# AC servo motor, 100 W, 40 mm flange

## Who needs it
Builders of compact handling and packing machines. They need a small motor that positions an axis exactly and knows its position after a power cut.

## Performance
- 100 W: 0.32 N m continuous at 3,000 rpm, 1.1 N m short peak, 6,000 rpm maximum
- Fed by a separate 200 V three-phase amplifier
- Absolute position to 22 bits a turn; turns are still counted with the supply off, from the amplifier's battery
- Shaft tip carries 88 N across and 59 N along; bearings last 15,000 hours at these loads and 3,000 rpm

## Fit
- Flange 40 mm square, pilot 30 h7 x 2.5 mm, two 4.5 mm holes on a 46 mm circle, on one diagonal. M4 cap screws are tightened from the motor side
- Plain shaft 8 h6, tip 25 mm ahead of the mounting face; the coupling grips 18 mm
- Motors stand side by side on 45 mm centres
- At most 95 mm behind the mounting face, 32 mm above the axis (without plugs) and 0.6 kg
- Existing cable plugs, both on one side of the motor:
  - power: four pins in a row at 3.2 mm, M2 screws on 12 x 20.4 mm
  - encoder: nine contacts, M2 screws on 10 x 15 mm

## Environment and safety
- 0 to 40 °C, dust and water jets: IP65 with plugs fitted, except where the shaft comes out
- All metal that can be touched is earthed through the power plug

## Service
- Bearings can be changed without disturbing the winding

## Making it
- 100,000 a year, in a small-motor works
- Dedicated tools are available, but winding must run on machines: there is no labour for placing coils by hand

# The design

## What reaches the shaft

0.32 N m at 3,000 rpm is 0.32 x 314 = 100 W, so the rotor drives the shaft directly, without gears.

The side load decides the bearings. The front bearing's middle lies 28.1 mm behind the shaft tip, and the rear one's 51.4 mm further back. The front bearing carries 88 x 79.5 / 51.4 = 136 N, the rear one 88 x 28.1 / 51.4 = 48 N. Thrust adds 59 N at whichever bearing is fixed.

## How much iron fits between the mounting screws

The M4 heads and their key need two scooped corners along the body. These limit the core, not the 40 mm flange. At the front end of the core, the scoop comes within 19.29 mm of the axis. A 36.5 mm bore leaves 1.04 mm of wall there.

| Choice | Taken | Turned down |
|---|---|---|
| Core | 36.5 mm bore in a cast shell | 38 mm: 0.29 mm of wall. A bare square core between end shields: more iron, but every sheet joint must be sealed, and the power socket has no seat |
| Winding | Hinged core, opened to wind | Closed ring: finished coils stand 0.32 to 0.38 mm apart, too close for a needle that carries 0.267 mm wire. Twelve loose teeth: twelve joints to close instead of one |
| Magnets | Two rings, magnetised on the rotor | Separate arcs: ten for each ring, all to be placed and spaced |
| Fixed bearing | Rear | Front: thrust joins the 136 N, and heat moves the code disc about 62 x 11e-6 (aluminium less steel) x 60 K = 0.04 mm against its reader |
| Encoder optics | Reflective disc, one board | Lamp and reader on opposite sides: a second board, wired round the disc's rim |

## Winding a core that opens

The core has 94 sheets of 0.35 mm, 32.9 mm in all. Behind eleven slots the yoke is sheared up to a 0.36 mm hinge. The twelfth joint is cut through, and a laser tacks it after winding. It lies 7° from a tooth's middle, where the yoke is deeper, to keep cogging low.

Twelve coils of 77 turns work against ten poles, four coils to a phase. I estimate 0.42 N m per ampere when hot, still to be tested. Rated torque then takes 0.32 / 0.42 = 0.76 A. A phase has 4 x 2.4 = 9.6 ohms, so 0.8 A makes 3 x 0.8² x 9.6 = 18 W of heat in cold copper. Epoxy fills the winding and carries this heat to the housing.

A ring-shaped board joins the coils in star. Three bent pins from the power socket are soldered straight onto it, so there are no power leads. The earth pin has its own tag, screwed to bare metal in the housing.

## Rotor and shaft

The ring magnets are 2.28 mm thick, on a steel core. Over its glass-fibre band the rotor measures 22.5 mm, in a 23.2 mm bore: a gap of 0.35 mm. At 6,000 rpm the magnets put about 24 N of hoop tension into 35 x 0.15 mm of band, or 4.5 MPa. A brass ring at the front and a collar at the rear are drilled for balance.

The shaft's most stressed section is the 7.7 mm undercut behind the coupling length. Bending is 88 x 21.5 / 44.8 = 42 MPa, and peak torque adds 12 MPa of shear. Together that is √(42² + 3 x 12²) = 47 MPa. Even if the sharp undercut triples it to 141 MPa, it stays below C45's fatigue limit of about 250 MPa.

## Bearings that keep the disc in place

The front bearing is a 6900 (10 x 22 x 6). It floats in the flange against a 30 N wave washer. At 22 mm outside, it passes through the stator.

The rear one is a 608 (8 x 22 x 7). A plate clamps its outer ring against a lip in the bracket, and the encoder hub clamps its inner ring against the shaft. The outer ring stands 0.15 mm proud of the plate's seat, so even a ring 0.12 mm narrow is gripped, if the seat's depth is true to 0.03 mm.

## Reading 22 bits

The disc has 1,024 lines, and each is divided by 4,096 to give 22 bits. Its tracks run at 8.6 mm radius, where 0.002 mm off centre is already 0.8 minutes of arc. A fit can't hold that. The disc therefore has 0.3 mm of play on its hub, is centred by its tracks while the shaft turns, and is then glued. A run against a master encoder stores the remaining error.

A ring magnet in the hub and two magnetic latches count turns on the battery. A cast sleeve carries the board and screens the reader. Six thin leads run from the board to the encoder socket, with a bow that lets the cover stand off for plugging.

The socket's four screw inserts stand in plastic, and alone would have no earth. A brass frame moulded in under them joins them to the shield's contact. From there the grey lead, the board and one board screw lead to the rear bracket. The cover holds no more than 5 V, so a thin lead is enough: about 50 mm of AWG 32 has 0.0175 x 0.05 / 0.032 = 0.03 ohm, and even the socket's full 1 A lifts the inserts by only 0.03 V along it.

## Pieces and processes at 100,000 a year

| Pieces | Material | Process and what it asks |
|---|---|---|
| Housing, front flange, rear bracket | Aluminium A380 | Die-cast with draft; bores, spigots and joint faces turned |
| Encoder housing | Aluminium A380 | Die-cast to size, screw holes drilled |
| Laminations | M270-35A | Progressive die; joints sheared at the last station |
| End insulators | PPS-GF40 | Moulded; the rear ones round their terminal pins |
| Shaft, rotor core | Steel C45 | Turned; the shaft ground between centres, with undercuts at its seats |
| Encoder hub | Stainless steel 303 | Turned in two holdings |
| Balance ring; bearing plate | Brass C260; steel DC01 | Stamped |
| Encoder cover | PBT-GF30 V0 | Moulded along the shaft, one slide from above |
| Gasket; labels | NBR; PET | Die-cut |
| Two boards | FR4 | Etched, four layers |

Bought: magnets, bearings, wave washer, shim, O-rings, code disc, reader, sockets, wire, resin and screws.

## Keeping water out

An O-ring of 0.8 mm cord is squeezed to 0.62 mm at each end of the housing. The cover's 1 mm gasket is stopped at 0.8 mm by four feet. The shaft passes the flange with a 0.4 mm gap and no seal.

## Assembly and bearing changes

1. Wind and close the core, solder on its board, and bond it into the housing.
2. Fit the earth tag and power socket, solder the three tails through the open rear, and pot.
3. Build, balance and magnetise the rotor. Press it into the bracket with its bearing.
4. Fit the flange. Guide the rotor through the stator between centres, and tighten two M2.5 tie screws.
5. Fit hub, disc, sleeve and board; store the pole angle; close the cover.

For new bearings, the encoder comes off and the bracket leaves with the rotor. The winding stays potted. The disc's error and the pole angle must then be stored again.

## Check against the brief

| Target | Verdict |
|---|---|
| 100 W, 0.32 N m | To be tested; about 0.76 A |
| 1.1 N m peak | To be tested; estimated to take 2.75 A when hot, as the iron begins to saturate |
| 6,000 rpm on 200 V | To be tested; estimated back EMF 160 V |
| 22 bits, turn count | 22 bits missed as yet, as no reader is chosen: a chip for 1,024 lines at 8.6 mm radius has to be found or made, and its pads and distance from the disc worked out. Turn count to be tested |
| 88 N and 59 N | Shaft met, 141 MPa with its notch against 250 MPa; bearing life estimated above 20,000 h, to be tested |
| Flange, pilot, holes, shaft | Sizes met: 40 mm square, pilot 30 x 2.5 mm, 4.5 mm holes on 46 mm, shaft 8 x 25 mm; h7 and h6 to be measured on first parts. M4 heads clear the body by 0.2 mm if centred in their holes, but can shift 0.25 mm: the scoops' radius has to be revised |
| Coupling grip 18 mm | Met: 20.1 mm at full diameter |
| 45 mm centres | Met: 40.1 mm wide with paint |
| 95 mm long, 32 mm high | Met: 82.4 and 28.3 mm |
| 0.6 kg | Met: 0.54 kg |
| Existing plugs | Pins and screws met, both sockets on top: four pins at 3.2 mm, screws on 12 x 20.4 mm; nine contacts, screws on 10 x 15 mm. Fit of shrouds, keys and seals to be tested |
| IP65 | To be tested |
| Earthing | To be tested, as flange and bracket rely on bare spigots and tie screws, the shaft on its greased bearings, and the encoder socket's four inserts on the shield's lead (0.03 ohm) and its contacts |
| 0 to 40 °C | To be tested at rated load |
| Bearing change | Winding stays untouched; pulling off the front bearing is to be tested, as only 0.4 mm is free behind it; a puller that thin has to be designed, or the gap widened |
| Machine winding | Room shown: the opened core's teeth stand 2 x 18.05 x sin 15° = 9.3 mm apart, and 8.05 mm coils leave 1.3 mm for the needle. Whether the hinges bear opening and closing is to be tested |
| 100,000 a year | Tooling suits it; line rate to be tested |

Weak spots still open:

- An amplifier limited to 2.5 A gives no more than 0.42 x 2.5 = 1.05 N m when hot. The buyer must still say what peak current his gives.
- At the scooped corners, the housing's front face covers the O-ring groove by only 0.04 mm. At the rear groove, 0.54 mm of wall is left. The front groove and scoop must be sized again with the casting's tolerance.
- The power socket is potted in and can't be replaced; the buyer hasn't yet been asked about this.
- The reader must be made to suit this disc, so the board's footprint waits for the chosen chip.

The model still lacks the chosen reader's footprint on the board.

design.py (build123d, millimetres) builds the pieces and their assembly, and ends with product, the parts list, where each made piece names the folder of its shop programs. Its other words: bodies: what moves as one, the first standing still; joins: how the copies of a body hold; joints: a tree, each at 0 in the pose drawn; flexible: thin and springy; cables: drawn only; order: each copy with the way it comes from, and how far; show: about six seconds of the product at work; stands: false if it is held, hung or bolted down; mounted: what a wall, door or bench holds; in_place: wound, tied or threaded where it sits; carries: the load of its use; yearly: how many are made in a year; spec: the ratings, loads, sizes and flows of such a product; drives: what moves each axis; tools: tool points with their payload; tolerances: datums, sizes and fits that matter, by piece. Part 1 of 2:

FILE: design.py
"""AC servo motor: 40 mm flange, 100 W, 200 V class, 12 slots, 10 poles, 22-bit absolute encoder.

Pieces that lie along the shaft have their origin on its axis, at the mounting face: X runs to the rear, Z through the sockets.
Flat and small round pieces are built along their own Z.
"""

import functools
import math

from build123d import *


# ---- Front flange: the usual 40 mm servo face (pilot 30 h7, two 4.5 holes on PCD 46)
FRAME = 40
AXIS_HEIGHT = FRAME / 2
FLANGE_T = 5
CORNER_R = 2.5
PILOT_D, PILOT_H = 30, 2.5
HOLE_CIRCLE, MOUNT_HOLE_D = 46, 4.5
CORNER = HOLE_CIRCLE / 2 * math.cos(math.radians(45))
MOUNT_HOLES = [(CORNER, CORNER), (-CORNER, -CORNER)]
TIE_HOLES = [(-CORNER, CORNER), (CORNER, -CORNER)]
SHAFT_GAP_D = 9.8
FRONT_WALL = 1.2  # ahead of the wave washer
FRONT_BOSS_D, FLANGE_FLOOR, NOSE_D = 25.2, 2.1, 36.4  # the bearing boss, and the recess round it that takes the housing's nose

# ---- Die castings and mouldings
STOCK = 0.4  # on machined faces
LEAD_IN, CAST_R = 0.3, 0.6
LONG_DRAFT, CORE_DRAFT, SHORT_DRAFT, POCKET_DRAFT = 0.7, 1, 1.5, 5
SPIGOT_H, SPIGOT_WALL, SPIGOT_PLAY = 2.8, 1.4, 0.04  # at both ends of the housing
CORD, GLAND_DEPTH, GLAND_W = 0.8, 0.62, 1  # the O-ring at each end of the housing

# ---- Housing
BODY_END = 50.3
RELIEF_R, RELIEF_EDGE_R = 3.2, 0.5  # at the rear; room for the M4 mounting screws and their key
FRONT_BORE_D = 34.4
TIE_D, TIE_LENGTH, TIE_CLEAR_D = 2.5, 55, 2.9
PLATFORM_START, PLATFORM_FAR, PLATFORM_TOP, PLATFORM_EDGE = 31.4, 7.2, 22.3, 0.4
LABEL, LABEL_AT, LABEL_R = (28.4, 23.8, 0.1), (21.2, 1.6), 1

# ---- Power socket
POWER_AT = (40.9, -6.4)
POWER_PLATE, POWER_PLATE_R, POWER_PLAY = (16.6, 24.6, 1), 2, 0.2
POWER_SEAT = PLATFORM_TOP - POWER_PLATE[2]
POWER_FIXINGS = (12, 20.4)
SHROUD, SHROUD_WALL = (6.2, 14.6, 6), 0.6
COLLAR_W, COLLAR_H, MOAT_W, MOAT_DEPTH = 0.7, 1.2, 0.7, 0.3
POWER_PIN_D, POWER_PITCH, POWER_PIN_H = 1.3, 3.2, 5.8
EARTH_PIN, *PHASE_PINS = [(k - 1.5) * POWER_PITCH for k in range(4)]  # earth, U, V, W
POWER_TAIL, POWER_TAIL_DROP, POWER_TAIL_END = (0.8, 0.4), 2.1, 12.8  # width and thickness; under the plate's face; above the axis
POWER_BOSS, POWER_BOSS_DROP, POWER_NECK = (-1.5, 6.1, -3, 6.3), 3.3, (0.4, 0.6)  # round the tails; the resin grips its neck
POWER_WINDOW = (39.1, 47.4, -12.9, 1)  # x from, x to, y from, y to
INSERT_D, INSERT_LENGTH, INSERT_HEAD, PLUG_SCREW_D = 2.8, 4.8, (3.1, 0.6), 2
ANCHOR_D, ANCHOR_PITCH, ANCHOR_LENGTH = 3, 0.35, 3.8  # the power socket's inserts screw into the housing
ANCHOR_FLANGE = (3.8, 0.2)  # to bear on the socket's plate
ANCHOR_TAP_END, ANCHOR_DRILL_END, ANCHOR_LEAD_IN = 16.7, 16.1, 0.1  # the ends are above the axis
EARTH_AT, EARTH_SEAT, EARTH_SEAT_D = 36.6, 18.6, 5.8  # a bare spot face under the socket
EARTH_SCREW_D, EARTH_SCREW_LENGTH, EARTH_WASHER, BUTTON_HEAD = 2.5, 4, (5.5, 2.7, 0.4), (4.7, 1.4)
TAG_D, TAG_T, TAG_NECK, TAG_TOE = 5, 0.5, 2, 1.6  # its toe stops against the window's wall

# ---- Stator
SLOTS = 12
SLOT_ANGLE = 360 / SLOTS
STATOR_TURN = 17  # lets the socket's tails pass between the terminal pins
STATOR_D, STATOR_BORE_D, STATOR_PLAY = 36.5, 23.2, 0.04
SHEET_T, SHEETS = 0.35, 94
STACK = SHEETS * SHEET_T
STACK_START = 8.8
STACK_END = STACK_START + STACK
TOOTH_W, NECK_AT, YOKE_AT = 3.1, 12.5, 16
SLOT_OPENING, TIP_AT, SLOT_R = 1.4, 12.2, 0.25
HINGE_W, HINGE_HOLE_D, SLIT_W, WELD_GROOVE_D = 0.36, 0.7, 0.02, 1.5
SEAM_TURN = -7  # the closing joint lies beside a tooth, where the yoke is deep enough to pass the same flux as a hinge: this keeps the cogging low
KEY_NOTCH_D, KEY_ANGLES = 1.2, (90, 210, 330)
KEY_SCREW_D, KEY_SCREW_LENGTH, KEY_SCREW_TIP_D, KEY_SCREW_AT = 2, 3, 0.2, 35.5  # its cone keys and earths the core
LINER_T, LINER_OUT = 0.125, 0.3
INSULATOR_T, INSULATOR_H, INSULATOR_R, INSULATOR_BORE_D = 0.8, 3.2, 0.5, 23.4
FRONT_INSULATOR, REAR_INSULATOR = (34.2, 5.6), (35.4, 6.4)  # outside diameter, width
PEG_D, PEG_H, PEG_CIRCLE, PEG_PLAY = 1, 1.2, 33, 0.05
PIN_D, PIN_LENGTH, PIN_FOOT, PIN_CIRCLE, PIN_SPREAD = 0.5, 4, 0.7, 33.4, 5.5
WRAP_AT, WRAP_TURNS, STANDOFF_W = 2.3, 3, 1.8
COIL_FROM, COIL_TO, COIL_SIDES, COIL_ENDS = 12.65, 15.75, (1.55, 2.35), (1.55, 2.1)
TURNS, WIRE_D, COIL_OHMS = 77, 0.236, 2.4  # eleven to a layer; with its enamel, 0.267 across, the wire fills 71% of the coil's section
RING_BOARD = (35.3, 24.4, 1)  # outside, bore, thickness
RING_BOARD_AT = STACK_END + INSULATOR_H
RING_BOARD_END = RING_BOARD_AT + RING_BOARD[2]
PIN_HOLE_D = 0.8
RESIN_PLAY, RESIN_COVER = 0.3, 1  # to the flange; over the highest live metal
# Each phase from its contact to the star point, as (tooth, sense). All coils are wound the same way from their first pin to their second,
# and a sense of -1 enters at the second. Under ten poles the four coils add to 3.86 times one, and the phases lie 120 degrees apart.
WINDING = {"U": [(5, 1), (6, -1), (11, -1), (0, 1)], "V": [(3, -1), (4, 1), (9, 1), (10, -1)], "W": [(2, -1), (1, 1), (7, -1), (8, 1)]}
VOLTS, PEAK_AMPS = 200, 2.75

# ---- Shaft
SHAFT_D, SHAFT_OUT, SHAFT_USABLE, SHAFT_CHAMFER = 8, 25, 21.5, 0.5
SHOULDER_D = 9
CENTRE_D, CENTRE_DRILL_D, CENTRE_DEPTH = 3.4, 1.6, 4
UNDERCUT_W, UNDERCUT_DEPTH = 0.9, 0.15

# ---- Rotor and bearings
FRONT_BEARING, REAR_BEARING = (10, 22, 6), (8, 22, 7)  # 6900 and 608: bore, outside, width; each lasts over 20,000 h at the rated loads and speed
BEARING_GRIP = 0.004  # the middle of k5; bearings of clearance C3 stay free on it when the rotor is warm
WAVE_WASHER = (21.6, 17.8, 0.3, 1.2)  # outside, bore, sheet, working height; it stands 2.06 high when free
FRONT_SHIM = (21.9, 18, 0.2)  # under the wave washer
FRONT_SEAT_FLOOR = FRONT_WALL - PILOT_H
WAVE_WASHER_AT = FRONT_SEAT_FLOOR + FRONT_SHIM[2]
FRONT_BEARING_AT = WAVE_WASHER_AT + WAVE_WASHER[3]
REAR_BEARING_AT = 51
REAR_BEARING_END = REAR_BEARING_AT + REAR_BEARING[2]
CORE_D, CORE_BORE_D, CORE_GRIP, CORE_LAND = 17.55, 12, 0.03, 9
CORE_RIM_D, CORE_RIM_T = 18.6, 0.8
MAGNET, MAGNET_RINGS, MAGNET_AT, BAND_T = (22.2, 17.65, 17.5), 2, 8.4, 0.15  # outside, bore, length
MAGNET_END = MAGNET_AT + MAGNET_RINGS * MAGNET[2]
BALANCE_RING, BALANCE_COLLAR_T = (21.5, 12.1, 1.9), 3.4  # the two planes in which the rotor is drilled to balance it
CORE_END = MAGNET_END + CORE_RIM_T + BALANCE_COLLAR_T
SHAFT_COLLAR_D, SHAFT_COLLAR_T, REAR_NECK_D = 13.8, 2.4, 10.5
SHAFT_END, HUB_THREAD_D, HUB_THREAD_DEPTH, HUB_DRILL_DEPTH = 62.5, 2.5, 5.5, 7
BEARING_PLATE, BEARING_NIP = (32.4, 19.5, 1.5), 0.15  # the rear outer ring stands this far proud of its seat, so that the plate clamps even the narrowest (ISO 492: 0 / -0.12)
PLATE_SCREW_LENGTH, PLATE_SCREW_ANGLES = 6, (30, 150, 270)

# ---- Rear bracket
BRACKET_STEP, BRACKET_END = 56, 57.8
BRACKET_HALF = 19.95
BRACKET_FLOOR, REAR_BOSS_D, REAR_LIP_D = 56.4, 26.4, 19.5
RIB_T, RIBS, SCREW_BOSS_D = 2, 6, 4.4
COVER_PILOT_D, COVER_PILOT_END = 34, 59.6
CARRIER_PILOT_D, CARRIER_PILOT_END = 23, 60.8

# ---- Encoder
HUB_NOSE_D, HUB_BODY_D, HUB_FLANGE_D, HUB_PLAY = 11, 13, 17, 0.02
HUB_BODY_AT, HUB_WEB_AT, HUB_SEAT = 61.4, 62.8, 64
HUB_SCREW_LENGTH = 6
DISC, DISC_AT, TRACK_R = (21, 13.1, 1), 65.5, 8.6
DISC_FLOAT = 0.3  # room to centre the disc by its tracks, within 0.002, before its glue is cured
HUB_END = 67
RING_MAGNET, MAGNET_PLAY = (10, 5, 3), 0.2
ENCODER_BOARD, ENCODER_BOARD_AT = (31.8, 1.2), 69
BOARD_SCREW_D, BOARD_SCREW_LENGTH, BOARD_SCREW_CIRCLE, BOARD_SCREW_ANGLES = 2, 16, 27, (90, 210, 330)
BOARD_HOLE_D = 2.2
CARRIER_D, CARRIER_FOOT_T, CARRIER_WALL_D, CARRIER_ROOM_D, CARRIER_PLAY = 33.6, 2.5, 27.7, 22.7, 0.1
DOWEL_D, DOWEL_H, DOWEL_HOLE_D, DOWEL_ANGLES = 1.45, 1.2, 1.5, (0, 180)  # two locate the board, and one clocks its carrier
READER, READER_AT = (4, 0.9), (0, TRACK_R)
LATCH_CIRCLE, LATCH_ANGLES = 11, (180, 270)  # two magnetic latches over the ring magnet's rim count turns in quadrature
HEADER, HEADER_AT, PLUG, PLUG_FLOOR = (8, 2.9, 4.25), (3, -7), (7, 2, 5), 1.3  # JST SH, six ways at 1 mm
SIGNAL_PITCH, PLUG_GRIP = 1, 0.03

# ---- Encoder cover
COVER_START, LENGTH = 58.6, 82.4
GASKET_FREE, FOOT_D, FOOT_FROM_D, FOOT_ROOM = 1, 7.6, 37.8, 0.3  # a foot at each screw stops the squeeze at 20%
COVER_R, COVER_HALF, COVER_TOP, BLOCK_HALF = 20, 19.9, 20.2, 13.2
BOSS_TOP, BOSS_BOTTOM, BOSS_SLOPE, BOSS_INSET = 11.9, -12.8, 9.4, 0.6
EAR_AT, EAR_T, EAR_R, COVER_EDGE_R, COVER_BLEND = 63, 2.9, 3, 0.6, 1.2
COVER_SCREW_D, COVER_SCREW_LENGTH, COVER_SCREW_CIRCLE, COVER_NOTCH_R = 2, 25, 40, 2.9
COVER_SCREW_SEATS = {152: 79.8, 211: 78.4, 28: 79.8, 329: 78.4}  # angle round the shaft: x of the seat
COVER_WALL, COVER_HOLE_D, COVER_PLAY, COVER_EDGE = 2.4, 2.4, 0.15, 0.4
COVER_DRAFT = 0.6
PAD, PAD_R, PAD_TOP = (20.2, 27), 3.2, 22

# ---- Encoder socket
SIGNAL_AT, SIGNAL_TURN = (71.4, 4.8), -9
SIGNAL_STEPS = [(16.8, 23.2, 3.5, 0.9), (15.2, 21.2, 2.8, 1.6)]  # length, width, corner, top
SIGNAL_BLOCK, SIGNAL_NOTCH, SIGNAL_MOUTH = (13.4, 18.6, 5.6), (1.9, 10.8), (6.6, 11.6, 4.2)
SIGNAL_FIXINGS, SIGNAL_STEP_GAP = (10, 15), 7
SIGNAL_SPIGOT = (6.6, 11.2, 1.5)
SIGNAL_PIN_D, SIGNAL_PIN_H, SIGNAL_TAIL, SIGNAL_ROWS = 0.55, 5, 2.5, 2.2
SIGNAL_PINS = [((k % 2 - 0.5) * SIGNAL_ROWS, (k - 4) * SIGNAL_PITCH) for k in range(9)]
SHIELD_PIN = SIGNAL_PINS[6]  # carries the grey lead
EARTH_FRAME = (1.3, 0.3)  # width and thickness; under the inserts' feet


# ---- Helpers


def slope(degrees):
    return math.tan(math.radians(degrees))


def polar(diameter, degrees):
    return diameter / 2 * math.cos(math.radians(degrees)), diameter / 2 * math.sin(math.radians(degrees))


def four(length, width):
    return [(u * length / 2, v * width / 2) for u in (-1, 1) for v in (-1, 1)]


def across(x):
    """The plane across the shaft at x; its sketch coordinates are (y, z)."""
    return Plane.YZ.offset(x)


def outline(plane, corners):
    """A closed outline through corners (u, v) or (u, v, radius)."""
    with BuildSketch(plane) as sketch:
        with BuildLine():
            Polyline(*[c[:2] for c in corners], close=True)
        make_face()
        for u, v, radius in (c for c in corners if len(c) == 3):
            fillet(sketch.vertices().sort_by_distance((u, v, 0))[0], radius)
    return sketch.sketch


def turned(profile, axis=Axis.X):
    """A body of revolution from a profile of (place along the axis, diameter), with a radius where a corner is round."""
    with BuildPart() as body:
        revolve(outline(Plane.XY if axis == Axis.X else Plane.ZX, [(at, d / 2, *radius) for at, d, *radius in profile]), axis)
    return body.part


def step(at, d, size=LEAD_IN, way=1):
    """The chamfered start of a diameter."""
    return [(at, d - 2 * size), (at + way * size, d)]


def gland(at, d, way):
    """The mouth of a spigot's bore: the O-ring's seat, then a lead-in."""
    floor = at + way * GLAND_DEPTH
    return [(at, d + 2 * GLAND_W), (floor, d + 2 * GLAND_W), (floor, d + LEAD_IN), (floor + way * LEAD_IN, d)]


def shank(d, length):
    return [(-length, 0), *step(-length, d, 0.12 * d), (0, d)]


def ring(outside, bore, height, edge=0):
    with BuildPart() as body:
        with BuildSketch():
            Circle(outside / 2)
            Circle(bore / 2, mode=Mode.SUBTRACT)
        extrude(amount=height)
        if edge:
            chamfer(body.edges().filter_by(GeomType.CIRCLE).sort_by(SortBy.RADIUS)[-2:], edge)
    return body.part


def cone(start, end, start_d, end_d):
    return turned([(start, 0), (start, start_d), (end, end_d), (end, 0)])


def copies(shape, spots):
    """The shape at each (y, z) round the shaft."""
    return [Pos(0, y, z) * shape for y, z in spots]


def sector_pockets(mouth, floor, inner_r, outer_r, first_rib):
    """The drafted pockets between an end shield's ribs."""
    sections = []
    for x in (mouth, floor):
        inset = abs(x - mouth) * slope(POCKET_DRAFT)
        with BuildSketch(across(x)) as section:
            Circle(outer_r - inset)
            Circle(inner_r + inset, mode=Mode.SUBTRACT)
            with PolarLocations(outer_r, RIBS, first_rib):
                Rectangle(2 * outer_r, RIB_T + 2 * inset, mode=Mode.SUBTRACT)
            fillet(section.vertices(), 1.2 - inset)
        sections.append(section.sketch.faces().sort_by(lambda face: face.center().Y + 0.1 * face.center().Z)[0])
    with BuildPart() as pocket:
        loft(sections, ruled=True)
    return [Rot(k * 360 / RIBS, 0, 0) * pocket.part for k in range(RIBS)]


# ---- Front flange

PILOT_PROFILE = [*step(-PILOT_H, PILOT_D), (0, PILOT_D)]
NOSE_SEAT_PROFILE = [*gland(FLANGE_T, NOSE_D, -1), (FLANGE_FLOOR, NOSE_D)]
FRONT_SEAT_PROFILE = [*step(FLANGE_T, FRONT_BEARING[1], -LEAD_IN), (FRONT_SEAT_FLOOR, FRONT_BEARING[1]), (FRONT_SEAT_FLOOR, SHAFT_GAP_D), (-PILOT_H - 1, SHAFT_GAP_D)]
SWING_D = 60  # clears the corners of the castings


@functools.cache
def flange_casting():
    front, rear, floor = -PILOT_H - STOCK, FLANGE_T + STOCK, FRONT_SEAT_FLOOR + STOCK
    lean = 2 * slope(POCKET_DRAFT)
    taper = (rear - FLANGE_FLOOR) * lean
    with BuildPart() as casting:
        for x in (rear, -STOCK):
            inset = (rear - x) * slope(SHORT_DRAFT)
            with BuildSketch(across(x)):
                RectangleRounded(FRAME - 2 * inset, FRAME - 2 * inset, CORNER_R - inset)
        loft(ruled=True)
        add(cone(front, 0, PILOT_D + STOCK, PILOT_D + STOCK - front * lean))
        add(turned([(rear, FRONT_BOSS_D), (rear, NOSE_D - STOCK), (FLANGE_FLOOR, NOSE_D - STOCK - taper), (FLANGE_FLOOR, FRONT_BOSS_D + taper, CAST_R)]), mode=Mode.SUBTRACT)
        add(turned([(rear, 0), (rear, FRONT_BEARING[1] - STOCK), (floor, FRONT_BEARING[1] - 3.5 * STOCK), (floor, SHAFT_GAP_D - STOCK),
                    (front, SHAFT_GAP_D - 2 * STOCK), (front, 0)]), mode=Mode.SUBTRACT)
    return casting.part


def make_front_flange():
    with BuildPart() as flange:
        add(flange_casting())
        add(turned([(-5, 0), (-PILOT_H, 0), *PILOT_PROFILE, (0, SWING_D), (-5, SWING_D)]), mode=Mode.SUBTRACT)  # pilot and mounting face
        add(turned([(9, 0), (9, SWING_D), (FLANGE_T, SWING_D), *FRONT_SEAT_PROFILE, (-PILOT_H - 1, 0)]), mode=Mode.SUBTRACT)  # joint face and bearing seat
        add(turned([(FLANGE_T, PILOT_D), *NOSE_SEAT_PROFILE, (FLANGE_FLOOR, PILOT_D)]), mode=Mode.SUBTRACT)
        for spots, d in ((MOUNT_HOLES, MOUNT_HOLE_D), (TIE_HOLES, TIE_D)):
            with Locations(*[Plane((0, y, z), z_dir=(-1, 0, 0)) for y, z in spots]):
                CounterSinkHole(d / 2, d / 2 + 0.15, counter_sink_angle=90)
    return flange.part


# ---- Housing

HOUSING_FRONT, HOUSING_REAR = FLANGE_T - STOCK, BODY_END + STOCK
NOSE_AT = FLANGE_T - SPIGOT_H
NOSE_PROFILE = [*step(NOSE_AT, NOSE_D - SPIGOT_PLAY), (FLANGE_T, NOSE_D - SPIGOT_PLAY)]
HOUSING_BORE_PROFILE = [*gland(BODY_END, STATOR_D, -1), (STACK_START, STATOR_D), (STACK_START, FRONT_BORE_D), (NOSE_AT - 1, FRONT_BORE_D)]
POWER_INSERTS = [(POWER_AT[0] + x, POWER_AT[1] + y) for x, y in four(*POWER_FIXINGS)]
EARTH_SPOT = (EARTH_AT, POWER_AT[1] + EARTH_PIN)


def key_screw_tip():
    """Where its cone bears on both edges of the core's top notch."""
    spread = math.degrees(KEY_NOTCH_D / STATOR_D)
    (y0, z0), (y1, z1) = (polar(STATOR_D - STATOR_PLAY, STATOR_TURN + KEY_ANGLES[0] + side * spread) for side in (-1, 1))
    return KEY_SCREW_AT, (y0 + y1 - z0 + z1) / 2, (z0 + z1 - y0 + y1 + KEY_SCREW_TIP_D) / 2


def body_half(x):
    """Half the housing's width at x."""
    return FRAME / 2 - (HOUSING_REAR - x) * slope(LONG_DRAFT)


def body_section(x):
    half = body_half(x)
    inset = FRAME / 2 - half
    edge = CORNER - RELIEF_R - inset
    side = [(half, -half, CORNER_R), (half, edge, RELIEF_EDGE_R), (edge, edge, RELIEF_R + inset), (edge, half, RELIEF_EDGE_R)]
    return outline(across(x), side + [(-y, -z, r) for y, z, r in side])


def platform_section(x):
    near, far = -body_half(x), PLATFORM_FAR + (x - PLATFORM_START) * slope(LONG_DRAFT)
    top, edge = PLATFORM_TOP, PLATFORM_EDGE
    return outline(across(x), [(near, 14), (far, 14), (far, top - edge), (far - edge, top), (near + edge, top), (near, top - edge)])


@functools.cache
def housing_core():
    front, shoulder, lean = NOSE_AT - STOCK, STACK_START + STOCK, 2 * slope(CORE_DRAFT)
    front_d, rear_d = FRONT_BORE_D - STOCK, STATOR_D - STOCK
    return turned([(front, 0), (front, front_d - (shoulder - front) * lean), (shoulder, front_d), (shoulder, rear_d - (HOUSING_REAR - shoulder) * lean), (HOUSING_REAR, rear_d),
                   (HOUSING_REAR, 0)])


@functools.cache
def tie_passage():
    """Cored from both ends, narrowest in the middle."""
    middle = (HOUSING_FRONT + HOUSING_REAR) / 2
    mouth_d = TIE_CLEAR_D + 2 * (middle - HOUSING_FRONT) * slope(CORE_DRAFT)
    return turned([(HOUSING_FRONT, 0), (HOUSING_FRONT, mouth_d), (middle, TIE_CLEAR_D), (HOUSING_REAR, mouth_d), (HOUSING_REAR, 0)])


@functools.cache
def socket_recess():
    with BuildPart() as recess:
        with BuildSketch(Plane((*POWER_AT, POWER_SEAT))):
            RectangleRounded(POWER_PLATE[0] + POWER_PLAY, POWER_PLATE[1] + POWER_PLAY, POWER_PLATE_R)
        extrude(amount=POWER_PLATE[2], taper=-POCKET_DRAFT)
    return recess.part


@functools.cache
def socket_window():
    x0, x1, y0, y1 = POWER_WINDOW
    with BuildPart() as window:
        with BuildSketch(Plane(((x0 + x1) / 2, (y0 + y1) / 2, POWER_SEAT))):
            RectangleRounded(x1 - x0, y1 - y0, 1)
        extrude(amount=-10, taper=SHORT_DRAFT)
    return window.part


def earth_spot_face():
    with BuildPart() as spot:
        with BuildSketch(Plane((*EARTH_SPOT, EARTH_SEAT))):
            Circle(EARTH_SEAT_D / 2)
        extrude(amount=POWER_SEAT - EARTH_SEAT)
    return spot.part


@functools.cache
def housing_casting():
    with BuildPart() as casting:
        loft([platform_section(PLATFORM_START), platform_section(HOUSING_REAR)], ruled=True)
        chamfer(casting.edges().group_by(Axis.Z)[-1].sort_by(Axis.X)[0], PLATFORM_EDGE * 0.9)
        loft([body_section(HOUSING_FRONT), body_section(HOUSING_REAR)], ruled=True)
        add(cone(NOSE_AT - STOCK, HOUSING_FRONT, NOSE_D + STOCK, NOSE_D + 2 * STOCK))
        add([housing_core(), socket_recess(), socket_window(), *copies(tie_passage(), TIE_HOLES)], mode=Mode.SUBTRACT)
    return casting.part


def make_housing():
    drill_d = ANCHOR_D - ANCHOR_PITCH
    anchor_hole = turned([(POWER_SEAT, 0), *step(POWER_SEAT, ANCHOR_D, -ANCHOR_LEAD_IN), (ANCHOR_TAP_END, ANCHOR_D), (ANCHOR_TAP_END, drill_d), (ANCHOR_DRILL_END, drill_d),
                          (ANCHOR_DRILL_END, 0)], Axis.Z)
    with BuildPart() as housing:
        add(housing_casting())
        split(bisect_by=across(BODY_END), keep=Keep.BOTTOM)
        add(turned([(0, 0), (NOSE_AT, 0), *NOSE_PROFILE, (FLANGE_T, SWING_D), (0, SWING_D)]), mode=Mode.SUBTRACT)  # nose and front joint face
        add(turned([(BODY_END, 0), *HOUSING_BORE_PROFILE, (NOSE_AT - 1, 0)]), mode=Mode.SUBTRACT)
        add([earth_spot_face(), *[Pos(*spot) * anchor_hole for spot in POWER_INSERTS]], mode=Mode.SUBTRACT)
        for spot, d in ((key_screw_tip()[:2], KEY_SCREW_D), (EARTH_SPOT, EARTH_SCREW_D)):
            with Locations((*spot, POWER_SEAT)):
                Hole(d / 2, POWER_SEAT - STATOR_BORE_D / 2)  # tapped, under the socket
    return housing.part


def make_label():
    with BuildPart() as label:
        with BuildSketch():
            RectangleRounded(*LABEL[:2], LABEL_R)
        extrude(amount=LABEL[2])
    return label.part


# ---- Stator


def slot_corners():
    """One slot, centred on +X: from the tooth tip on one side round to the other."""
    half = math.radians(SLOT_ANGLE / 2)
    flank = [(at * math.cos(half) + TOOTH_W / 2 * math.sin(half), at * math.sin(half) - TOOTH_W / 2 * math.cos(half), SLOT_R) for at in (NECK_AT, YOKE_AT)]
    side = [(TIP_AT, SLOT_OPENING / 2), *flank]
    return [*side, (YOKE_AT / math.cos(half), 0, SLOT_R), *[(c[0], -c[1], *c[2:]) for c in side[::-1]]]


SLOT_MOUTH = [(STATOR_BORE_D / 2 - 1, -SLOT_OPENING / 2), (STATOR_BORE_D / 2 - 1, SLOT_OPENING / 2)]
SLOT_TURNS = [(k + 0.5) * SLOT_ANGLE for k in range(SLOTS)]
TOOTH_TURNS = [k * SLOT_ANGLE for k in range(SLOTS)]
JOINT_TURNS = [*SLOT_TURNS[:-1], SEAM_TURN]
PIN_ANGLES = [STATOR_TURN + turn + side * PIN_SPREAD for turn in TOOTH_TURNS for side in (-1, 1)]
TOOTH_PINS = [polar(PIN_CIRCLE, side * PIN_SPREAD) for side in (-1, 1)]
PIN_SEATS = [Pos(*spot, PIN_FOOT) for spot in TOOTH_PINS]
HINGE_CIRCLE = STATOR_D - STATOR_PLAY - 2 * HINGE_W - HINGE_HOLE_D


@functools.cache
def slot_faces():
    return [Rot(0, 0, turn) * outline(Plane.XY, (slot_corners() + SLOT_MOUTH)[::-1]) for turn in SLOT_TURNS]


def make_lamination():
    """A jointed core: the yoke is sheared behind every slot, up to a thin hinge at the rim, and right through at the last.

    The stack is opened into a straight row, each tooth is wound in layers, and the row is closed again round a mandrel.
    """
    with BuildPart() as lamination:
        with BuildSketch():
            Circle((STATOR_D - STATOR_PLAY) / 2)
            Circle(STATOR_BORE_D / 2, mode=Mode.SUBTRACT)
            add(slot_faces(), mode=Mode.SUBTRACT)
            with Locations(*[Location(polar(HINGE_CIRCLE, turn), turn) for turn in JOINT_TURNS]):
                Circle(HINGE_HOLE_D / 2, mode=Mode.SUBTRACT)
                Rectangle(HINGE_CIRCLE / 2 - YOKE_AT, SLIT_W, align=(Align.MAX, Align.CENTER), mode=Mode.SUBTRACT)
            with Locations(polar(STATOR_D, SEAM_TURN)):
                Circle(WELD_GROOVE_D / 2, mode=Mode.SUBTRACT)  # cuts the last hinge away; the seam that closes the ring lies in it
            with PolarLocations(PEG_CIRCLE / 2, SLOTS):
                Circle((PEG_D + PEG_PLAY) / 2, mode=Mode.SUBTRACT)  # for the insulators' pegs
            with Locations(*[polar(STATOR_D, turn) for turn in KEY_ANGLES]):
                Circle(KEY_NOTCH_D / 2, mode=Mode.SUBTRACT)  # for the stacking jig and the key screw
        extrude(amount=SHEET_T)
    return lamination.part


@functools.cache
def make_slot_liner():
    """Lines half a slot; after winding, its flap is folded over the coil, and parts it from its neighbour."""
    *side, (apex, _, _) = slot_corners()[:4]
    room = outline(Plane.XY, [(TIP_AT, 0), (apex, 0), *side[::-1]])
    with BuildPart() as liner:
        with BuildSketch():
            add(room)
            add(Face(room.face().outer_wire().offset_2d(-LINER_T)), mode=Mode.SUBTRACT)
            with Locations((TIP_AT, 0)):
                Rectangle(1, SLOT_OPENING + 2 * LINER_T, mode=Mode.SUBTRACT)
        extrude(amount=STACK / 2 + LINER_OUT, both=True)
    return liner.part


def insulator(outside, width):
    """The end of one tooth: a rounded bed for the wire between a lip and a wall, with a peg into the core."""
    with BuildPart() as cap:
        with BuildSketch():
            Circle(outside / 2)
            Circle(INSULATOR_BORE_D / 2, mode=Mode.SUBTRACT)
            Rectangle(outside, width, align=(Align.MIN, Align.CENTER), mode=Mode.INTERSECT)
            add([slot_faces()[0], slot_faces()[-1]], mode=Mode.SUBTRACT)
        extrude(amount=INSULATOR_H)
        with BuildSketch(Plane.YZ.offset(NECK_AT)):
            Rectangle(width, 2 * INSULATOR_H)
            RectangleRounded(TOOTH_W, 2 * INSULATOR_T, INSULATOR_R, mode=Mode.SUBTRACT)
        extrude(amount=YOKE_AT - NECK_AT, mode=Mode.SUBTRACT)
        with BuildSketch(Plane((PEG_CIRCLE / 2, 0, 0))):
            Circle(PEG_D / 2)
        extrude(amount=-PEG_H)
        chamfer(cap.edges().sort_by(Axis.Z)[0], PEG_D / 5)
    return cap.part


@functools.cache
def make_front_insulator():
    return insulator(*FRONT_INSULATOR)


@functools.cache
def make_rear_insulator():
    """Its wall is moulded round the coil's two terminal pins, and carries the connection board between them."""
    outside, width = REAR_INSULATOR
    with BuildPart() as cap:
        add(insulator(outside, width))
        with BuildSketch(Plane((YOKE_AT, 0, WRAP_AT))):
            Rectangle(width, width)
            Rectangle(width, STANDOFF_W, mode=Mode.SUBTRACT)
        extrude(amount=INSULATOR_H, mode=Mode.SUBTRACT)
        add([seat * make_terminal_pin() for seat in PIN_SEATS], mode=Mode.SUBTRACT)
    return cap.part


@functools.cache
def make_terminal_pin():
    with BuildPart() as pin:
        Cylinder(PIN_D / 2, PIN_LENGTH, align=(Align.CENTER, Align.CENTER, Align.MIN))
        chamfer(pin.edges().filter_by(GeomType.CIRCLE), 0.3 * PIN_D)
    return pin.part


COIL_CORE = (TOOTH_W + 2 * LINER_T, STACK + 2 * INSULATOR_T)


@functools.cache
def coil_outside():
    """On the tooth at +X, with its two ends wrapped round the terminal pins."""
    with BuildPart() as coil:
        for at, side, end in zip((COIL_FROM, COIL_TO), COIL_SIDES, COIL_ENDS):
            with BuildSketch(Plane.YZ.offset(at)):
                with Locations((0, STACK / 2)):
                    RectangleRounded(COIL_CORE[0] + 2 * side, COIL_CORE[1] + 2 * end, end + INSULATOR_R)
        loft(ruled=True)
        with BuildSketch(Plane.XY.offset(STACK + WRAP_AT)):
            with Locations(*TOOTH_PINS):
                Rectangle(2 * PIN_D, WIRE_D, align=(Align.MAX, Align.CENTER))
        extrude(amount=WIRE_D)
        with BuildSketch(Plane.XY.offset(STACK + WRAP_AT)):
            with Locations(*TOOTH_PINS):
                Circle(PIN_D / 2 + WIRE_D)
        extrude(amount=WRAP_TURNS * WIRE_D)
    return coil.part


def make_coil():
    with BuildPart() as coil:
        add(coil_outside())
        with BuildSketch(Plane.YZ.offset(COIL_FROM)):
            with Locations((0, STACK / 2)):
                RectangleRounded(*COIL_CORE, INSULATOR_R)
        extrude(amount=COIL_TO - COIL_FROM, mode=Mode.SUBTRACT)
        with Locations(*[(*spot, STACK) for spot in TOOTH_PINS]):
            Hole(PIN_D / 2, PIN_LENGTH)
    return coil.part


def on_stator(x, turns):
    return [across(x).location * Rot(0, 0, STATOR_TURN + turn) for turn in turns]


FORWARD = Rot(180, 0, 0)
LINER_PLACES = [place * flip for flip in (Pos(), FORWARD) for place in on_stator(STACK_START + STACK / 2, SLOT_TURNS)]
FRONT_INSULATOR_PLACES = [place * FORWARD for place in on_stator(STACK_START, TOOTH_TURNS)]
REAR_INSULATOR_PLACES, COIL_PLACES = on_stator(STACK_END, TOOTH_TURNS), on_stator(STACK_START, TOOTH_TURNS)
PIN_PLACES = [place * seat for place in REAR_INSULATOR_PLACES for seat in PIN_SEATS]
POWER_PLACE = Pos(*POWER_AT, PLATFORM_TOP)
RESIN_END = STACK_END + PIN_FOOT + PIN_LENGTH + RESIN_COVER


def make_encapsulation():
    """Poured into the housing under vacuum, round a mandrel: it buries the winding, the board and the socket's tails, and locks the socket in."""
    front, boss, boss_d = FLANGE_FLOOR + RESIN_PLAY, FLANGE_T + RESIN_PLAY, FRONT_BOSS_D + 2 * RESIN_PLAY
    with BuildPart() as resin:
        add([socket_window(), earth_spot_face(), cone(STACK_END, RESIN_END, STATOR_D, STATOR_D)])
        add(cone(STACK_START, STACK_END, STATOR_D, STATOR_D), mode=Mode.SUBTRACT)
        add([POWER_PLACE * piece for piece in (make_power_socket(), *[Pos(0, y) * make_power_contact() for y in PHASE_PINS])], mode=Mode.SUBTRACT)
        add([Pos(*EARTH_SPOT, EARTH_SEAT) * make_earth_tag(), earth_screw_room(), across(RING_BOARD_AT).location * ring(*RING_BOARD)], mode=Mode.SUBTRACT)
        add(turned([(front, boss_d + 2 * RESIN_PLAY), (front, FRONT_BORE_D), (STACK_START, FRONT_BORE_D), (STACK_START, 0), (boss, 0), (boss, boss_d)]))
        extrude([on_stator(STACK_START, [0])[0] * face.face() for face in slot_faces()], amount=STACK, dir=(1, 0, 0))
        add(cone(0, BODY_END, INSULATOR_BORE_D, INSULATOR_BORE_D), mode=Mode.SUBTRACT)
        for piece, places in ((make_slot_liner(), LINER_PLACES), (make_front_insulator(), FRONT_INSULATOR_PLACES), (make_rear_insulator(), REAR_INSULATOR_PLACES),
                              (coil_outside(), COIL_PLACES), (make_terminal_pin(), PIN_PLACES)):
            add([place * piece for place in places], mode=Mode.SUBTRACT)
    return resin.part.solids().sort_by(SortBy.VOLUME)[-1]  # the one body that the pour reaches


def make_connection_board():
    with BuildPart() as board:
        add(ring(*RING_BOARD))
        with Locations(*[polar(PIN_CIRCLE, turn) for turn in PIN_ANGLES]):
            Hole(PIN_HOLE_D / 2)
    return board.part


# ---- Rotor

SHOULDER_AT = SHAFT_USABLE - SHAFT_OUT
FRONT_BEARING_END = FRONT_BEARING_AT + FRONT_BEARING[2]
FRONT_JOURNAL_D, REAR_JOURNAL_D, CORE_SEAT_D = FRONT_BEARING[0] + BEARING_GRIP, REAR_BEARING[0] + BEARING_GRIP, CORE_BORE_D + CORE_GRIP
SHAFT_COLLAR_END = CORE_END + SHAFT_COLLAR_T
FRONT_JOURNAL_AT = FRONT_BEARING_AT - 0.7

SHAFT_FRONT_PROFILE = [*step(-SHAFT_OUT, SHAFT_D, SHAFT_CHAMFER), (SHOULDER_AT, SHAFT_D), *step(SHOULDER_AT, SHOULDER_D, 0.15), (FRONT_JOURNAL_AT, SHOULDER_D),
                       *step(FRONT_JOURNAL_AT, FRONT_JOURNAL_D), (FRONT_BEARING_END, FRONT_JOURNAL_D), *step(FRONT_BEARING_END, CORE_SEAT_D), (CORE_END, CORE_SEAT_D),
                       (CORE_END, SHAFT_COLLAR_D)]
HUB_JOURNAL_D = REAR_BEARING[0] - HUB_PLAY
SHAFT_REAR_PROFILE = [*step(SHAFT_END, HUB_JOURNAL_D, way=-1), (REAR_BEARING_END, HUB_JOURNAL_D), (REAR_BEARING_END, REAR_JOURNAL_D),
                      (REAR_BEARING_AT, REAR_JOURNAL_D), (REAR_BEARING_AT, REAR_NECK_D), (SHAFT_COLLAR_END, REAR_NECK_D),
                      *step(SHAFT_COLLAR_END, SHAFT_COLLAR_D, way=-1)]
SHAFT_UNDERCUTS = [(SHOULDER_AT - UNDERCUT_W, SHOULDER_AT, SHAFT_D), (FRONT_BEARING_END - UNDERCUT_W, FRONT_BEARING_END, FRONT_BEARING[0]),
                   (MAGNET_AT + CORE_LAND, CORE_END - CORE_LAND, CORE_BORE_D), (CORE_END - UNDERCUT_W, CORE_END, CORE_BORE_D),
                   (REAR_BEARING_AT, REAR_BEARING_AT + UNDERCUT_W, REAR_BEARING[0])]
HUB_TAP_DRILL_D = 2.05


def make_shaft():
    centre = -SHAFT_OUT + (CENTRE_D - CENTRE_DRILL_D) / 2 / slope(30)
    with BuildPart() as shaft:
        add(turned([(CENTRE_DEPTH - SHAFT_OUT + CENTRE_DRILL_D / 2 / slope(59), 0), (CENTRE_DEPTH - SHAFT_OUT, CENTRE_DRILL_D), (centre, CENTRE_DRILL_D), (-SHAFT_OUT, CENTRE_D),
                    *SHAFT_FRONT_PROFILE, *SHAFT_REAR_PROFILE[::-1], (SHAFT_END, CENTRE_D), (SHAFT_END - (CENTRE_D - HUB_THREAD_D) / 2 / slope(30), HUB_THREAD_D),
                    (SHAFT_END - HUB_THREAD_DEPTH, HUB_THREAD_D), (SHAFT_END - HUB_THREAD_DEPTH, HUB_TAP_DRILL_D), (SHAFT_END - HUB_DRILL_DEPTH, HUB_TAP_DRILL_D),
                    (SHAFT_END - HUB_DRILL_DEPTH - HUB_TAP_DRILL_D / 2 / slope(59), 0)]))
        for start, end, d in SHAFT_UNDERCUTS:
            add(turned([(start, d - 2 * UNDERCUT_DEPTH), (end, d - 2 * UNDERCUT_DEPTH), (end, d + 0.2), (start, d + 0.2)]), mode=Mode.SUBTRACT)
    return shaft.part


CORE_PROFILE = [*step(MAGNET_AT, CORE_D), (MAGNET_END, CORE_D), (MAGNET_END, CORE_RIM_D), (MAGNET_END + CORE_RIM_T, CORE_RIM_D), *step(MAGNET_END + CORE_RIM_T, BALANCE_RING[0]),
                (CORE_END, BALANCE_RING[0])]


def make_rotor_core():
    with BuildPart() as core:
        add(turned([*CORE_PROFILE, *step(CORE_END, CORE_BORE_D, -LEAD_IN), *step(MAGNET_AT, CORE_BORE_D, -LEAD_IN, -1)[::-1]]))
    return core.part


def make_magnet():
    """Glued on unmagnetised; a fixture round the finished rotor then sets its ten poles, north and south in turn, at an even pitch."""
    return ring(*MAGNET, 0.2)


def make_magnet_band():
    return ring(MAGNET[0] + 2 * BAND_T, MAGNET[0], MAGNET_END - MAGNET_AT)


def make_balance_ring():
    return ring(*BALANCE_RING)


def bearing_rings(bore, outside, width):
    """The inner ring with its raceway, and the outer ring with its shields and the balls' track."""
    middle, pitch_r, ball_r = bore + 0.32 * (outside - bore), (bore + outside) / 4, 0.125 * (outside - bore)
    with BuildPart() as inner:
        add(ring(middle, bore, width))
        with Locations((0, 0, width / 2)):
            Torus(pitch_r, ball_r + 0.01, mode=Mode.SUBTRACT)
    with BuildPart() as outer:
        add(ring(outside, middle + 0.5, width, LEAD_IN))
        with Locations((0, 0, width / 2)):
            Torus(pitch_r, ball_r)
    return inner.part, outer.part


def make_front_bearing_inner():
    return bearing_rings(*FRONT_BEARING)[0]


def make_front_bearing_outer():
    return bearing_rings(*FRONT_BEARING)[1]


def make_rear_bearing_inner():
    return bearing_rings(*REAR_BEARING)[0]


def make_rear_bearing_outer():
    return bearing_rings(*REAR_BEARING)[1]


def make_wave_washer():
    outside, bore, sheet, height = WAVE_WASHER
    wave = (height - sheet) / 2
    rims = [Edge.make_spline([(*polar(d, turn), wave + wave * math.cos(math.radians(3 * turn))) for turn in range(0, 360, 10)], periodic=True) for d in (bore, outside)]
    with BuildPart() as washer:
        extrude(Face.make_surface_from_curves(*rims), amount=sheet, dir=(0, 0, 1))
    return washer.part


def make_front_shim():
    return ring(*FRONT_SHIM)


def make_bearing_plate():
    """Clamps the rear bearing's outer ring, so that it can neither creep nor shift the encoder's disc."""
    with BuildPart() as plate:
        add(ring(*BEARING_PLATE))
        with Locations(*PLATE_SCREWS):
            Hole(BOARD_HOLE_D / 2)
    return plate.part


def o_ring(bore):
    with BuildPart() as seal:
        Torus((bore + CORD) / 2, CORD / 2)
    return seal.part


def make_front_o_ring():
    return o_ring(NOSE_D)


def make_rear_o_ring():
    return o_ring(STATOR_D)


# ---- Rear bracket

REAR_SPIGOT_D, REAR_SPIGOT_AT = STATOR_D - SPIGOT_PLAY, BODY_END - SPIGOT_H
REAR_SPIGOT_PROFILE = [*step(REAR_SPIGOT_AT, REAR_SPIGOT_D), (BODY_END, REAR_SPIGOT_D)]
PLATE_SEAT = REAR_BEARING_AT + BEARING_NIP
PLATE_SEAT_D = BEARING_PLATE[0] + 0.6
REAR_SEAT_PROFILE = [(PLATE_SEAT - 1, PLATE_SEAT_D), (PLATE_SEAT, PLATE_SEAT_D), *step(PLATE_SEAT, REAR_BEARING[1], -LEAD_IN, -1), (REAR_BEARING_END, REAR_BEARING[1]),
                     (REAR_BEARING_END, REAR_LIP_D), (CARRIER_PILOT_END + 1, REAR_LIP_D)]
REAR_PILOTS_PROFILE = [*step(CARRIER_PILOT_END, CARRIER_PILOT_D, way=-1), (COVER_PILOT_END, CARRIER_PILOT_D), *step(COVER_PILOT_END, COVER_PILOT_D, way=-1),
                       (BRACKET_END, COVER_PILOT_D)]
BOARD_SCREWS, PLATE_SCREWS, DOWELS = ([polar(BOARD_SCREW_CIRCLE, turn) for turn in turns] for turns in (BOARD_SCREW_ANGLES, PLATE_SCREW_ANGLES, DOWEL_ANGLES))
DOWEL_DRILL_END = COVER_PILOT_END - DOWEL_H - LEAD_IN
COVER_SCREWS = [polar(COVER_SCREW_CIRCLE, turn) for turn in COVER_SCREW_SEATS]
COVER_THREAD_DEPTH, COVER_DRILL_DEPTH, M2_TAP_DRILL_D = 5.2, 6, 1.6


def cover_section(x, inset, top=None):
    """The barrel with its side panels and the block under the socket."""
    half, block = COVER_HALF - inset, BLOCK_HALF - inset
    panel = [(half, BOSS_BOTTOM + inset, 0.8), (half, BOSS_SLOPE - inset), (half - BOSS_INSET, BOSS_TOP - inset, COVER_BLEND)]
    with BuildSketch(across(x)) as section:
        Circle(COVER_R - inset)
        Rectangle(2 * half - 1, 2 * COVER_R, mode=Mode.INTERSECT)
        add(outline(Plane.XY, panel + [(-c[0], *c[1:]) for c in panel[::-1]]))
        Rectangle(2 * block, top or COVER_TOP + 2, align=(Align.CENTER, Align.MIN))
        fillet(section.vertices().filter_by(lambda corner: corner.Y > 0 and math.isclose(math.hypot(corner.X, corner.Y), COVER_R - inset, abs_tol=1e-4)), COVER_BLEND)
    return section.sketch


def bracket_section(x, tie_corners):
    """The housing's outline; behind the step, the two corners under the tie screws' heads are left off."""
    inset = (x - BODY_END) * slope(SHORT_DRAFT)
    half, edge, waist, ledge = BRACKET_HALF - inset, CORNER - RELIEF_R - inset, BRACKET_HALF - BOSS_INSET - inset, BOSS_TOP - inset
    relief = [(half, edge, RELIEF_EDGE_R), (edge, edge, RELIEF_R + inset), (edge, half, RELIEF_EDGE_R)]
    upper = [(-waist, half, CORNER_R)] if tie_corners else [(-edge, half), (-edge, edge + 2.2), (-edge - 3.3, ledge)]
    lower = [(half, -half, CORNER_R)] if tie_corners else [(edge, -half), (edge, -edge - 2.2), (edge + 2.2, -edge), (half, -edge)]
    return outline(across(x), [*relief, *upper, (-waist, ledge), (-half, BOSS_SLOPE - inset), *[(-y, -z, r) for y, z, r in relief], *lower])


@functools.cache
def bracket_casting():
    face, front, rear, floor = BODY_END - STOCK, REAR_SPIGOT_AT - STOCK, CARRIER_PILOT_END + STOCK, REAR_BEARING_END - STOCK
    recess_d, seat = REAR_SPIGOT_D - 2 * SPIGOT_WALL, PLATE_SEAT - STOCK
    seat_d = recess_d - 2 * (seat - front) * slope(POCKET_DRAFT)
    with BuildPart() as casting:
        loft([bracket_section(x, True) for x in (face, BRACKET_STEP)], ruled=True)
        loft([bracket_section(x, False) for x in (BRACKET_STEP, BRACKET_END + STOCK)], ruled=True)
        add(cone(front, face, REAR_SPIGOT_D + STOCK, REAR_SPIGOT_D + 2 * STOCK))
        add(turned([(BRACKET_END, 0), (BRACKET_END, COVER_PILOT_D + 2 * STOCK), (COVER_PILOT_END + STOCK, COVER_PILOT_D + STOCK), (COVER_PILOT_END + STOCK, CARRIER_PILOT_D + 2 * STOCK),
                    (rear, CARRIER_PILOT_D + STOCK), (rear, 0)]))
        add(turned([(front, 0), (front, recess_d), (seat, seat_d), (seat, REAR_BEARING[1] - STOCK), (floor, REAR_BEARING[1] - 3.5 * STOCK), (floor, REAR_LIP_D - STOCK),
                    (rear, REAR_LIP_D - 2 * STOCK), (rear, 0)]), mode=Mode.SUBTRACT)
        add(sector_pockets(seat, BRACKET_FLOOR, REAR_BOSS_D / 2, seat_d / 2 - 0.2, BOARD_SCREW_ANGLES[0]), mode=Mode.SUBTRACT)
        add(copies(cone(seat, BRACKET_END, SCREW_BOSS_D, SCREW_BOSS_D + 0.8), [*BOARD_SCREWS, *PLATE_SCREWS]))
    return casting.part

def make_rear_bracket():
    tip = M2_TAP_DRILL_D / 2 / slope(70)
    with BuildPart() as bracket:
        add(bracket_casting())
        add(turned([(45, 0), (45, SWING_D), (BODY_END, SWING_D), *REAR_SPIGOT_PROFILE[::-1], (REAR_SPIGOT_AT, PLATE_SEAT_D), *REAR_SEAT_PROFILE[1:], (CARRIER_PILOT_END + 1, 0)]),
            mode=Mode.SUBTRACT)  # spigot, plate seat and bearing seat
        add(turned([(65, 0), (CARRIER_PILOT_END, 0), *REAR_PILOTS_PROFILE, (BRACKET_END, SWING_D), (65, SWING_D)]), mode=Mode.SUBTRACT)  # pilots for the encoder housing and the cover
        for spots, d in ((TIE_HOLES, TIE_CLEAR_D), ([*BOARD_SCREWS, *PLATE_SCREWS], BOARD_SCREW_D)):
            with BuildSketch(across(BODY_END)):
                with Locations(*spots):
                    Circle(d / 2)
            extrude(amount=COVER_PILOT_END - BODY_END if d == BOARD_SCREW_D else BRACKET_STEP - BODY_END, mode=Mode.SUBTRACT)
        thread_end, drill_end = BRACKET_END - COVER_THREAD_DEPTH, BRACKET_END - COVER_DRILL_DEPTH
        add(copies(turned([(BRACKET_END, 0), (BRACKET_END, COVER_SCREW_D), (thread_end, COVER_SCREW_D), (thread_end, M2_TAP_DRILL_D), (drill_end, M2_TAP_DRILL_D),
                           (drill_end - tip, 0)]), COVER_SCREWS), mode=Mode.SUBTRACT)
        add(copies(cone(DOWEL_DRILL_END, COVER_PILOT_END, DOWEL_HOLE_D, DOWEL_HOLE_D), DOWELS[:1]), mode=Mode.SUBTRACT)
    return bracket.part


# ---- Encoder

HUB_BORE_D, DISC_SEAT_D, MAGNET_SEAT_D = REAR_BEARING[0], DISC[1] - DISC_FLOAT, RING_MAGNET[0] + MAGNET_PLAY
HUB_FRONT_PROFILE = [*step(REAR_BEARING_END, HUB_NOSE_D, 0.2), (HUB_BODY_AT, HUB_NOSE_D), *step(HUB_BODY_AT, HUB_BODY_D), (HUB_SEAT, HUB_BODY_D), *step(HUB_SEAT, HUB_FLANGE_D, 0.2),
                     (DISC_AT, HUB_FLANGE_D)]
HUB_REAR_PROFILE = [*step(HUB_END, DISC_SEAT_D, way=-1), (DISC_AT, DISC_SEAT_D)]
HUB_BORE_PROFILE = [*step(REAR_BEARING_END, HUB_BORE_D, -LEAD_IN, -1), (HUB_WEB_AT, HUB_BORE_D), (HUB_WEB_AT, TIE_CLEAR_D)]
HUB_RECESS_PROFILE = [*step(HUB_END, MAGNET_SEAT_D, -LEAD_IN), (HUB_SEAT, MAGNET_SEAT_D), (HUB_SEAT, TIE_CLEAR_D)]


def make_encoder_hub():
    with BuildPart() as hub:
        add(turned([*HUB_FRONT_PROFILE, *HUB_REAR_PROFILE[::-1], *HUB_RECESS_PROFILE, *HUB_BORE_PROFILE[::-1]]))
    return hub.part


def make_code_disc():
    return ring(*DISC)


def make_ring_magnet():
    return ring(*RING_MAGNET, 0.2)


CARRIER_MOUTH_D = CARRIER_PILOT_D + CARRIER_PLAY


@functools.cache
def carrier_casting():
    taper, foot_end = CARRIER_MOUTH_D - CARRIER_ROOM_D, COVER_PILOT_END + CARRIER_FOOT_T
    dowel = [(0, 0), (0, DOWEL_D), *step(DOWEL_H, DOWEL_D, way=-1)[::-1], (DOWEL_H, 0)]
    with BuildPart() as carrier:
        add(turned([(COVER_PILOT_END, 0), (COVER_PILOT_END, CARRIER_D), (foot_end, CARRIER_D - taper), (foot_end, CARRIER_WALL_D + taper, CAST_R),
                    (ENCODER_BOARD_AT, CARRIER_WALL_D), (ENCODER_BOARD_AT, 0)]))
        for spots, d in ((BOARD_SCREWS, SCREW_BOSS_D), (DOWELS, 2 * DOWEL_HOLE_D)):
            add(copies(cone(foot_end, ENCODER_BOARD_AT, d + taper, d), spots))
        add(turned([(COVER_PILOT_END, 0), *step(COVER_PILOT_END, CARRIER_MOUTH_D, -LEAD_IN, -1), (ENCODER_BOARD_AT, CARRIER_ROOM_D), (ENCODER_BOARD_AT, 0)]), mode=Mode.SUBTRACT)
        add(copies(turned([(ENCODER_BOARD_AT + at, d) for at, d in dowel]), DOWELS))
        add(copies(turned([(COVER_PILOT_END - at, d) for at, d in dowel]), DOWELS[:1]))
    return carrier.part


def make_encoder_housing():
    """The board's carrier, a sleeve on a foot: it passes over the centred disc, keeps dust off it, and screens the reader."""
    with BuildPart() as carrier:
        add(carrier_casting())
        with Locations(across(ENCODER_BOARD_AT)), Locations(*BOARD_SCREWS):
            Hole(BOARD_HOLE_D / 2)
    return carrier.part


def make_encoder_board():
    with BuildPart() as board:
        with BuildSketch():
            Circle(ENCODER_BOARD[0] / 2)
            for spots, d in ((BOARD_SCREWS, BOARD_HOLE_D), (DOWELS, DOWEL_HOLE_D)):
                with Locations(*spots):
                    Circle(d / 2, mode=Mode.SUBTRACT)
        extrude(amount=ENCODER_BOARD[1])
    return board.part


def make_optical_reader():
    with BuildPart() as reader:
        Box(READER[0], READER[0], READER[1], align=(Align.CENTER, Align.CENTER, Align.MAX))
    return reader.part


def plug_section(play):
    with BuildSketch() as section:
        Rectangle(PLUG[0] + play, PLUG[1] + play)
        with Locations((PLUG[0] / 2, PLUG[1] / 2)):
            Rectangle(1.4 - play, 1.4 - play, mode=Mode.SUBTRACT)  # the key
    return section.sketch


def make_board_header():
    with BuildPart() as header:
        Box(*HEADER, align=(Align.CENTER, Align.CENTER, Align.MIN))
        extrude(Pos(0, 0, PLUG_FLOOR) * plug_section(-PLUG_GRIP), amount=HEADER[2], mode=Mode.SUBTRACT)
    return header.part


def make_encoder_plug():
    with BuildPart() as plug:
        extrude(plug_section(0), amount=PLUG[2])
        with Locations((0, 0, PLUG[2])):
            Box(HEADER[0], HEADER[1], 1, align=(Align.CENTER, Align.CENTER, Align.MAX))
    return plug.part


# ---- Encoder cover

COVER_FLOOR = LENGTH - COVER_WALL
COVER_BOSS_R = (COVER_SCREW_CIRCLE - COVER_PILOT_D) / 2 - COVER_PLAY  # the four bosses centre the cover on its pilot
COVER_ROOF = Plane((COVER_START, 0, COVER_TOP), x_dir=(1, 0, slope(COVER_DRAFT)), z_dir=(-slope(COVER_DRAFT), 0, 1))  # rises to the rear: draft under the pad
SIGNAL_PLACE = Pos(*SIGNAL_AT, PAD_TOP) * Rot(0, 0, SIGNAL_TURN)


def cover_inset(x):
    return (x - COVER_START) * slope(COVER_DRAFT)


def cover_room_section(x, boss_r):
    inset = cover_inset(x)
    with BuildSketch(across(x)) as section:
        Circle(COVER_R - COVER_WALL - inset)
        with Locations((0, (COVER_TOP - 2 - inset) / 2)):
            RectangleRounded(2 * (BLOCK_HALF - 2 - inset), COVER_TOP - 2 - inset, 1)
        with Locations(*COVER_SCREWS):
            Circle(boss_r + inset, mode=Mode.SUBTRACT)
    return section.sketch


@functools.cache
def cover_room():
    with BuildPart() as room:
        ledge = min(COVER_SCREW_SEATS.values()) - 1.5
        loft([cover_room_section(x, COVER_BOSS_R) for x in (COVER_START, ledge)], ruled=True)
        loft([cover_room_section(x, COVER_NOTCH_R + 1.5) for x in (ledge, COVER_FLOOR)], ruled=True)
    return room.part


@functools.cache
def cover_window():
    with BuildPart() as window:
        with BuildSketch(SIGNAL_PLACE):
            RectangleRounded(SIGNAL_SPIGOT[0] + 2 * COVER_PLAY, SIGNAL_SPIGOT[1] + 2 * COVER_PLAY, 1)
        extrude(amount=-4.5, taper=CORE_DRAFT)
    return window.part


@functools.cache
def cover_screw_holes():
    return [Pos(0, *spot) * cone(BRACKET_END, seat, COVER_HOLE_D + 2 * cover_inset(seat), COVER_HOLE_D) for spot, seat in zip(COVER_SCREWS, COVER_SCREW_SEATS.values())]


def ear_section(x, inset):
    outer = -COVER_HALF + BOSS_INSET + cover_inset(EAR_AT) + inset
    return outline(across(x), [(outer, BOSS_TOP - 0.8), (-BLOCK_HALF + 1, BOSS_TOP - 0.8), (-BLOCK_HALF + 1, COVER_TOP + 0.1), (outer, COVER_TOP + 0.1, EAR_R)])
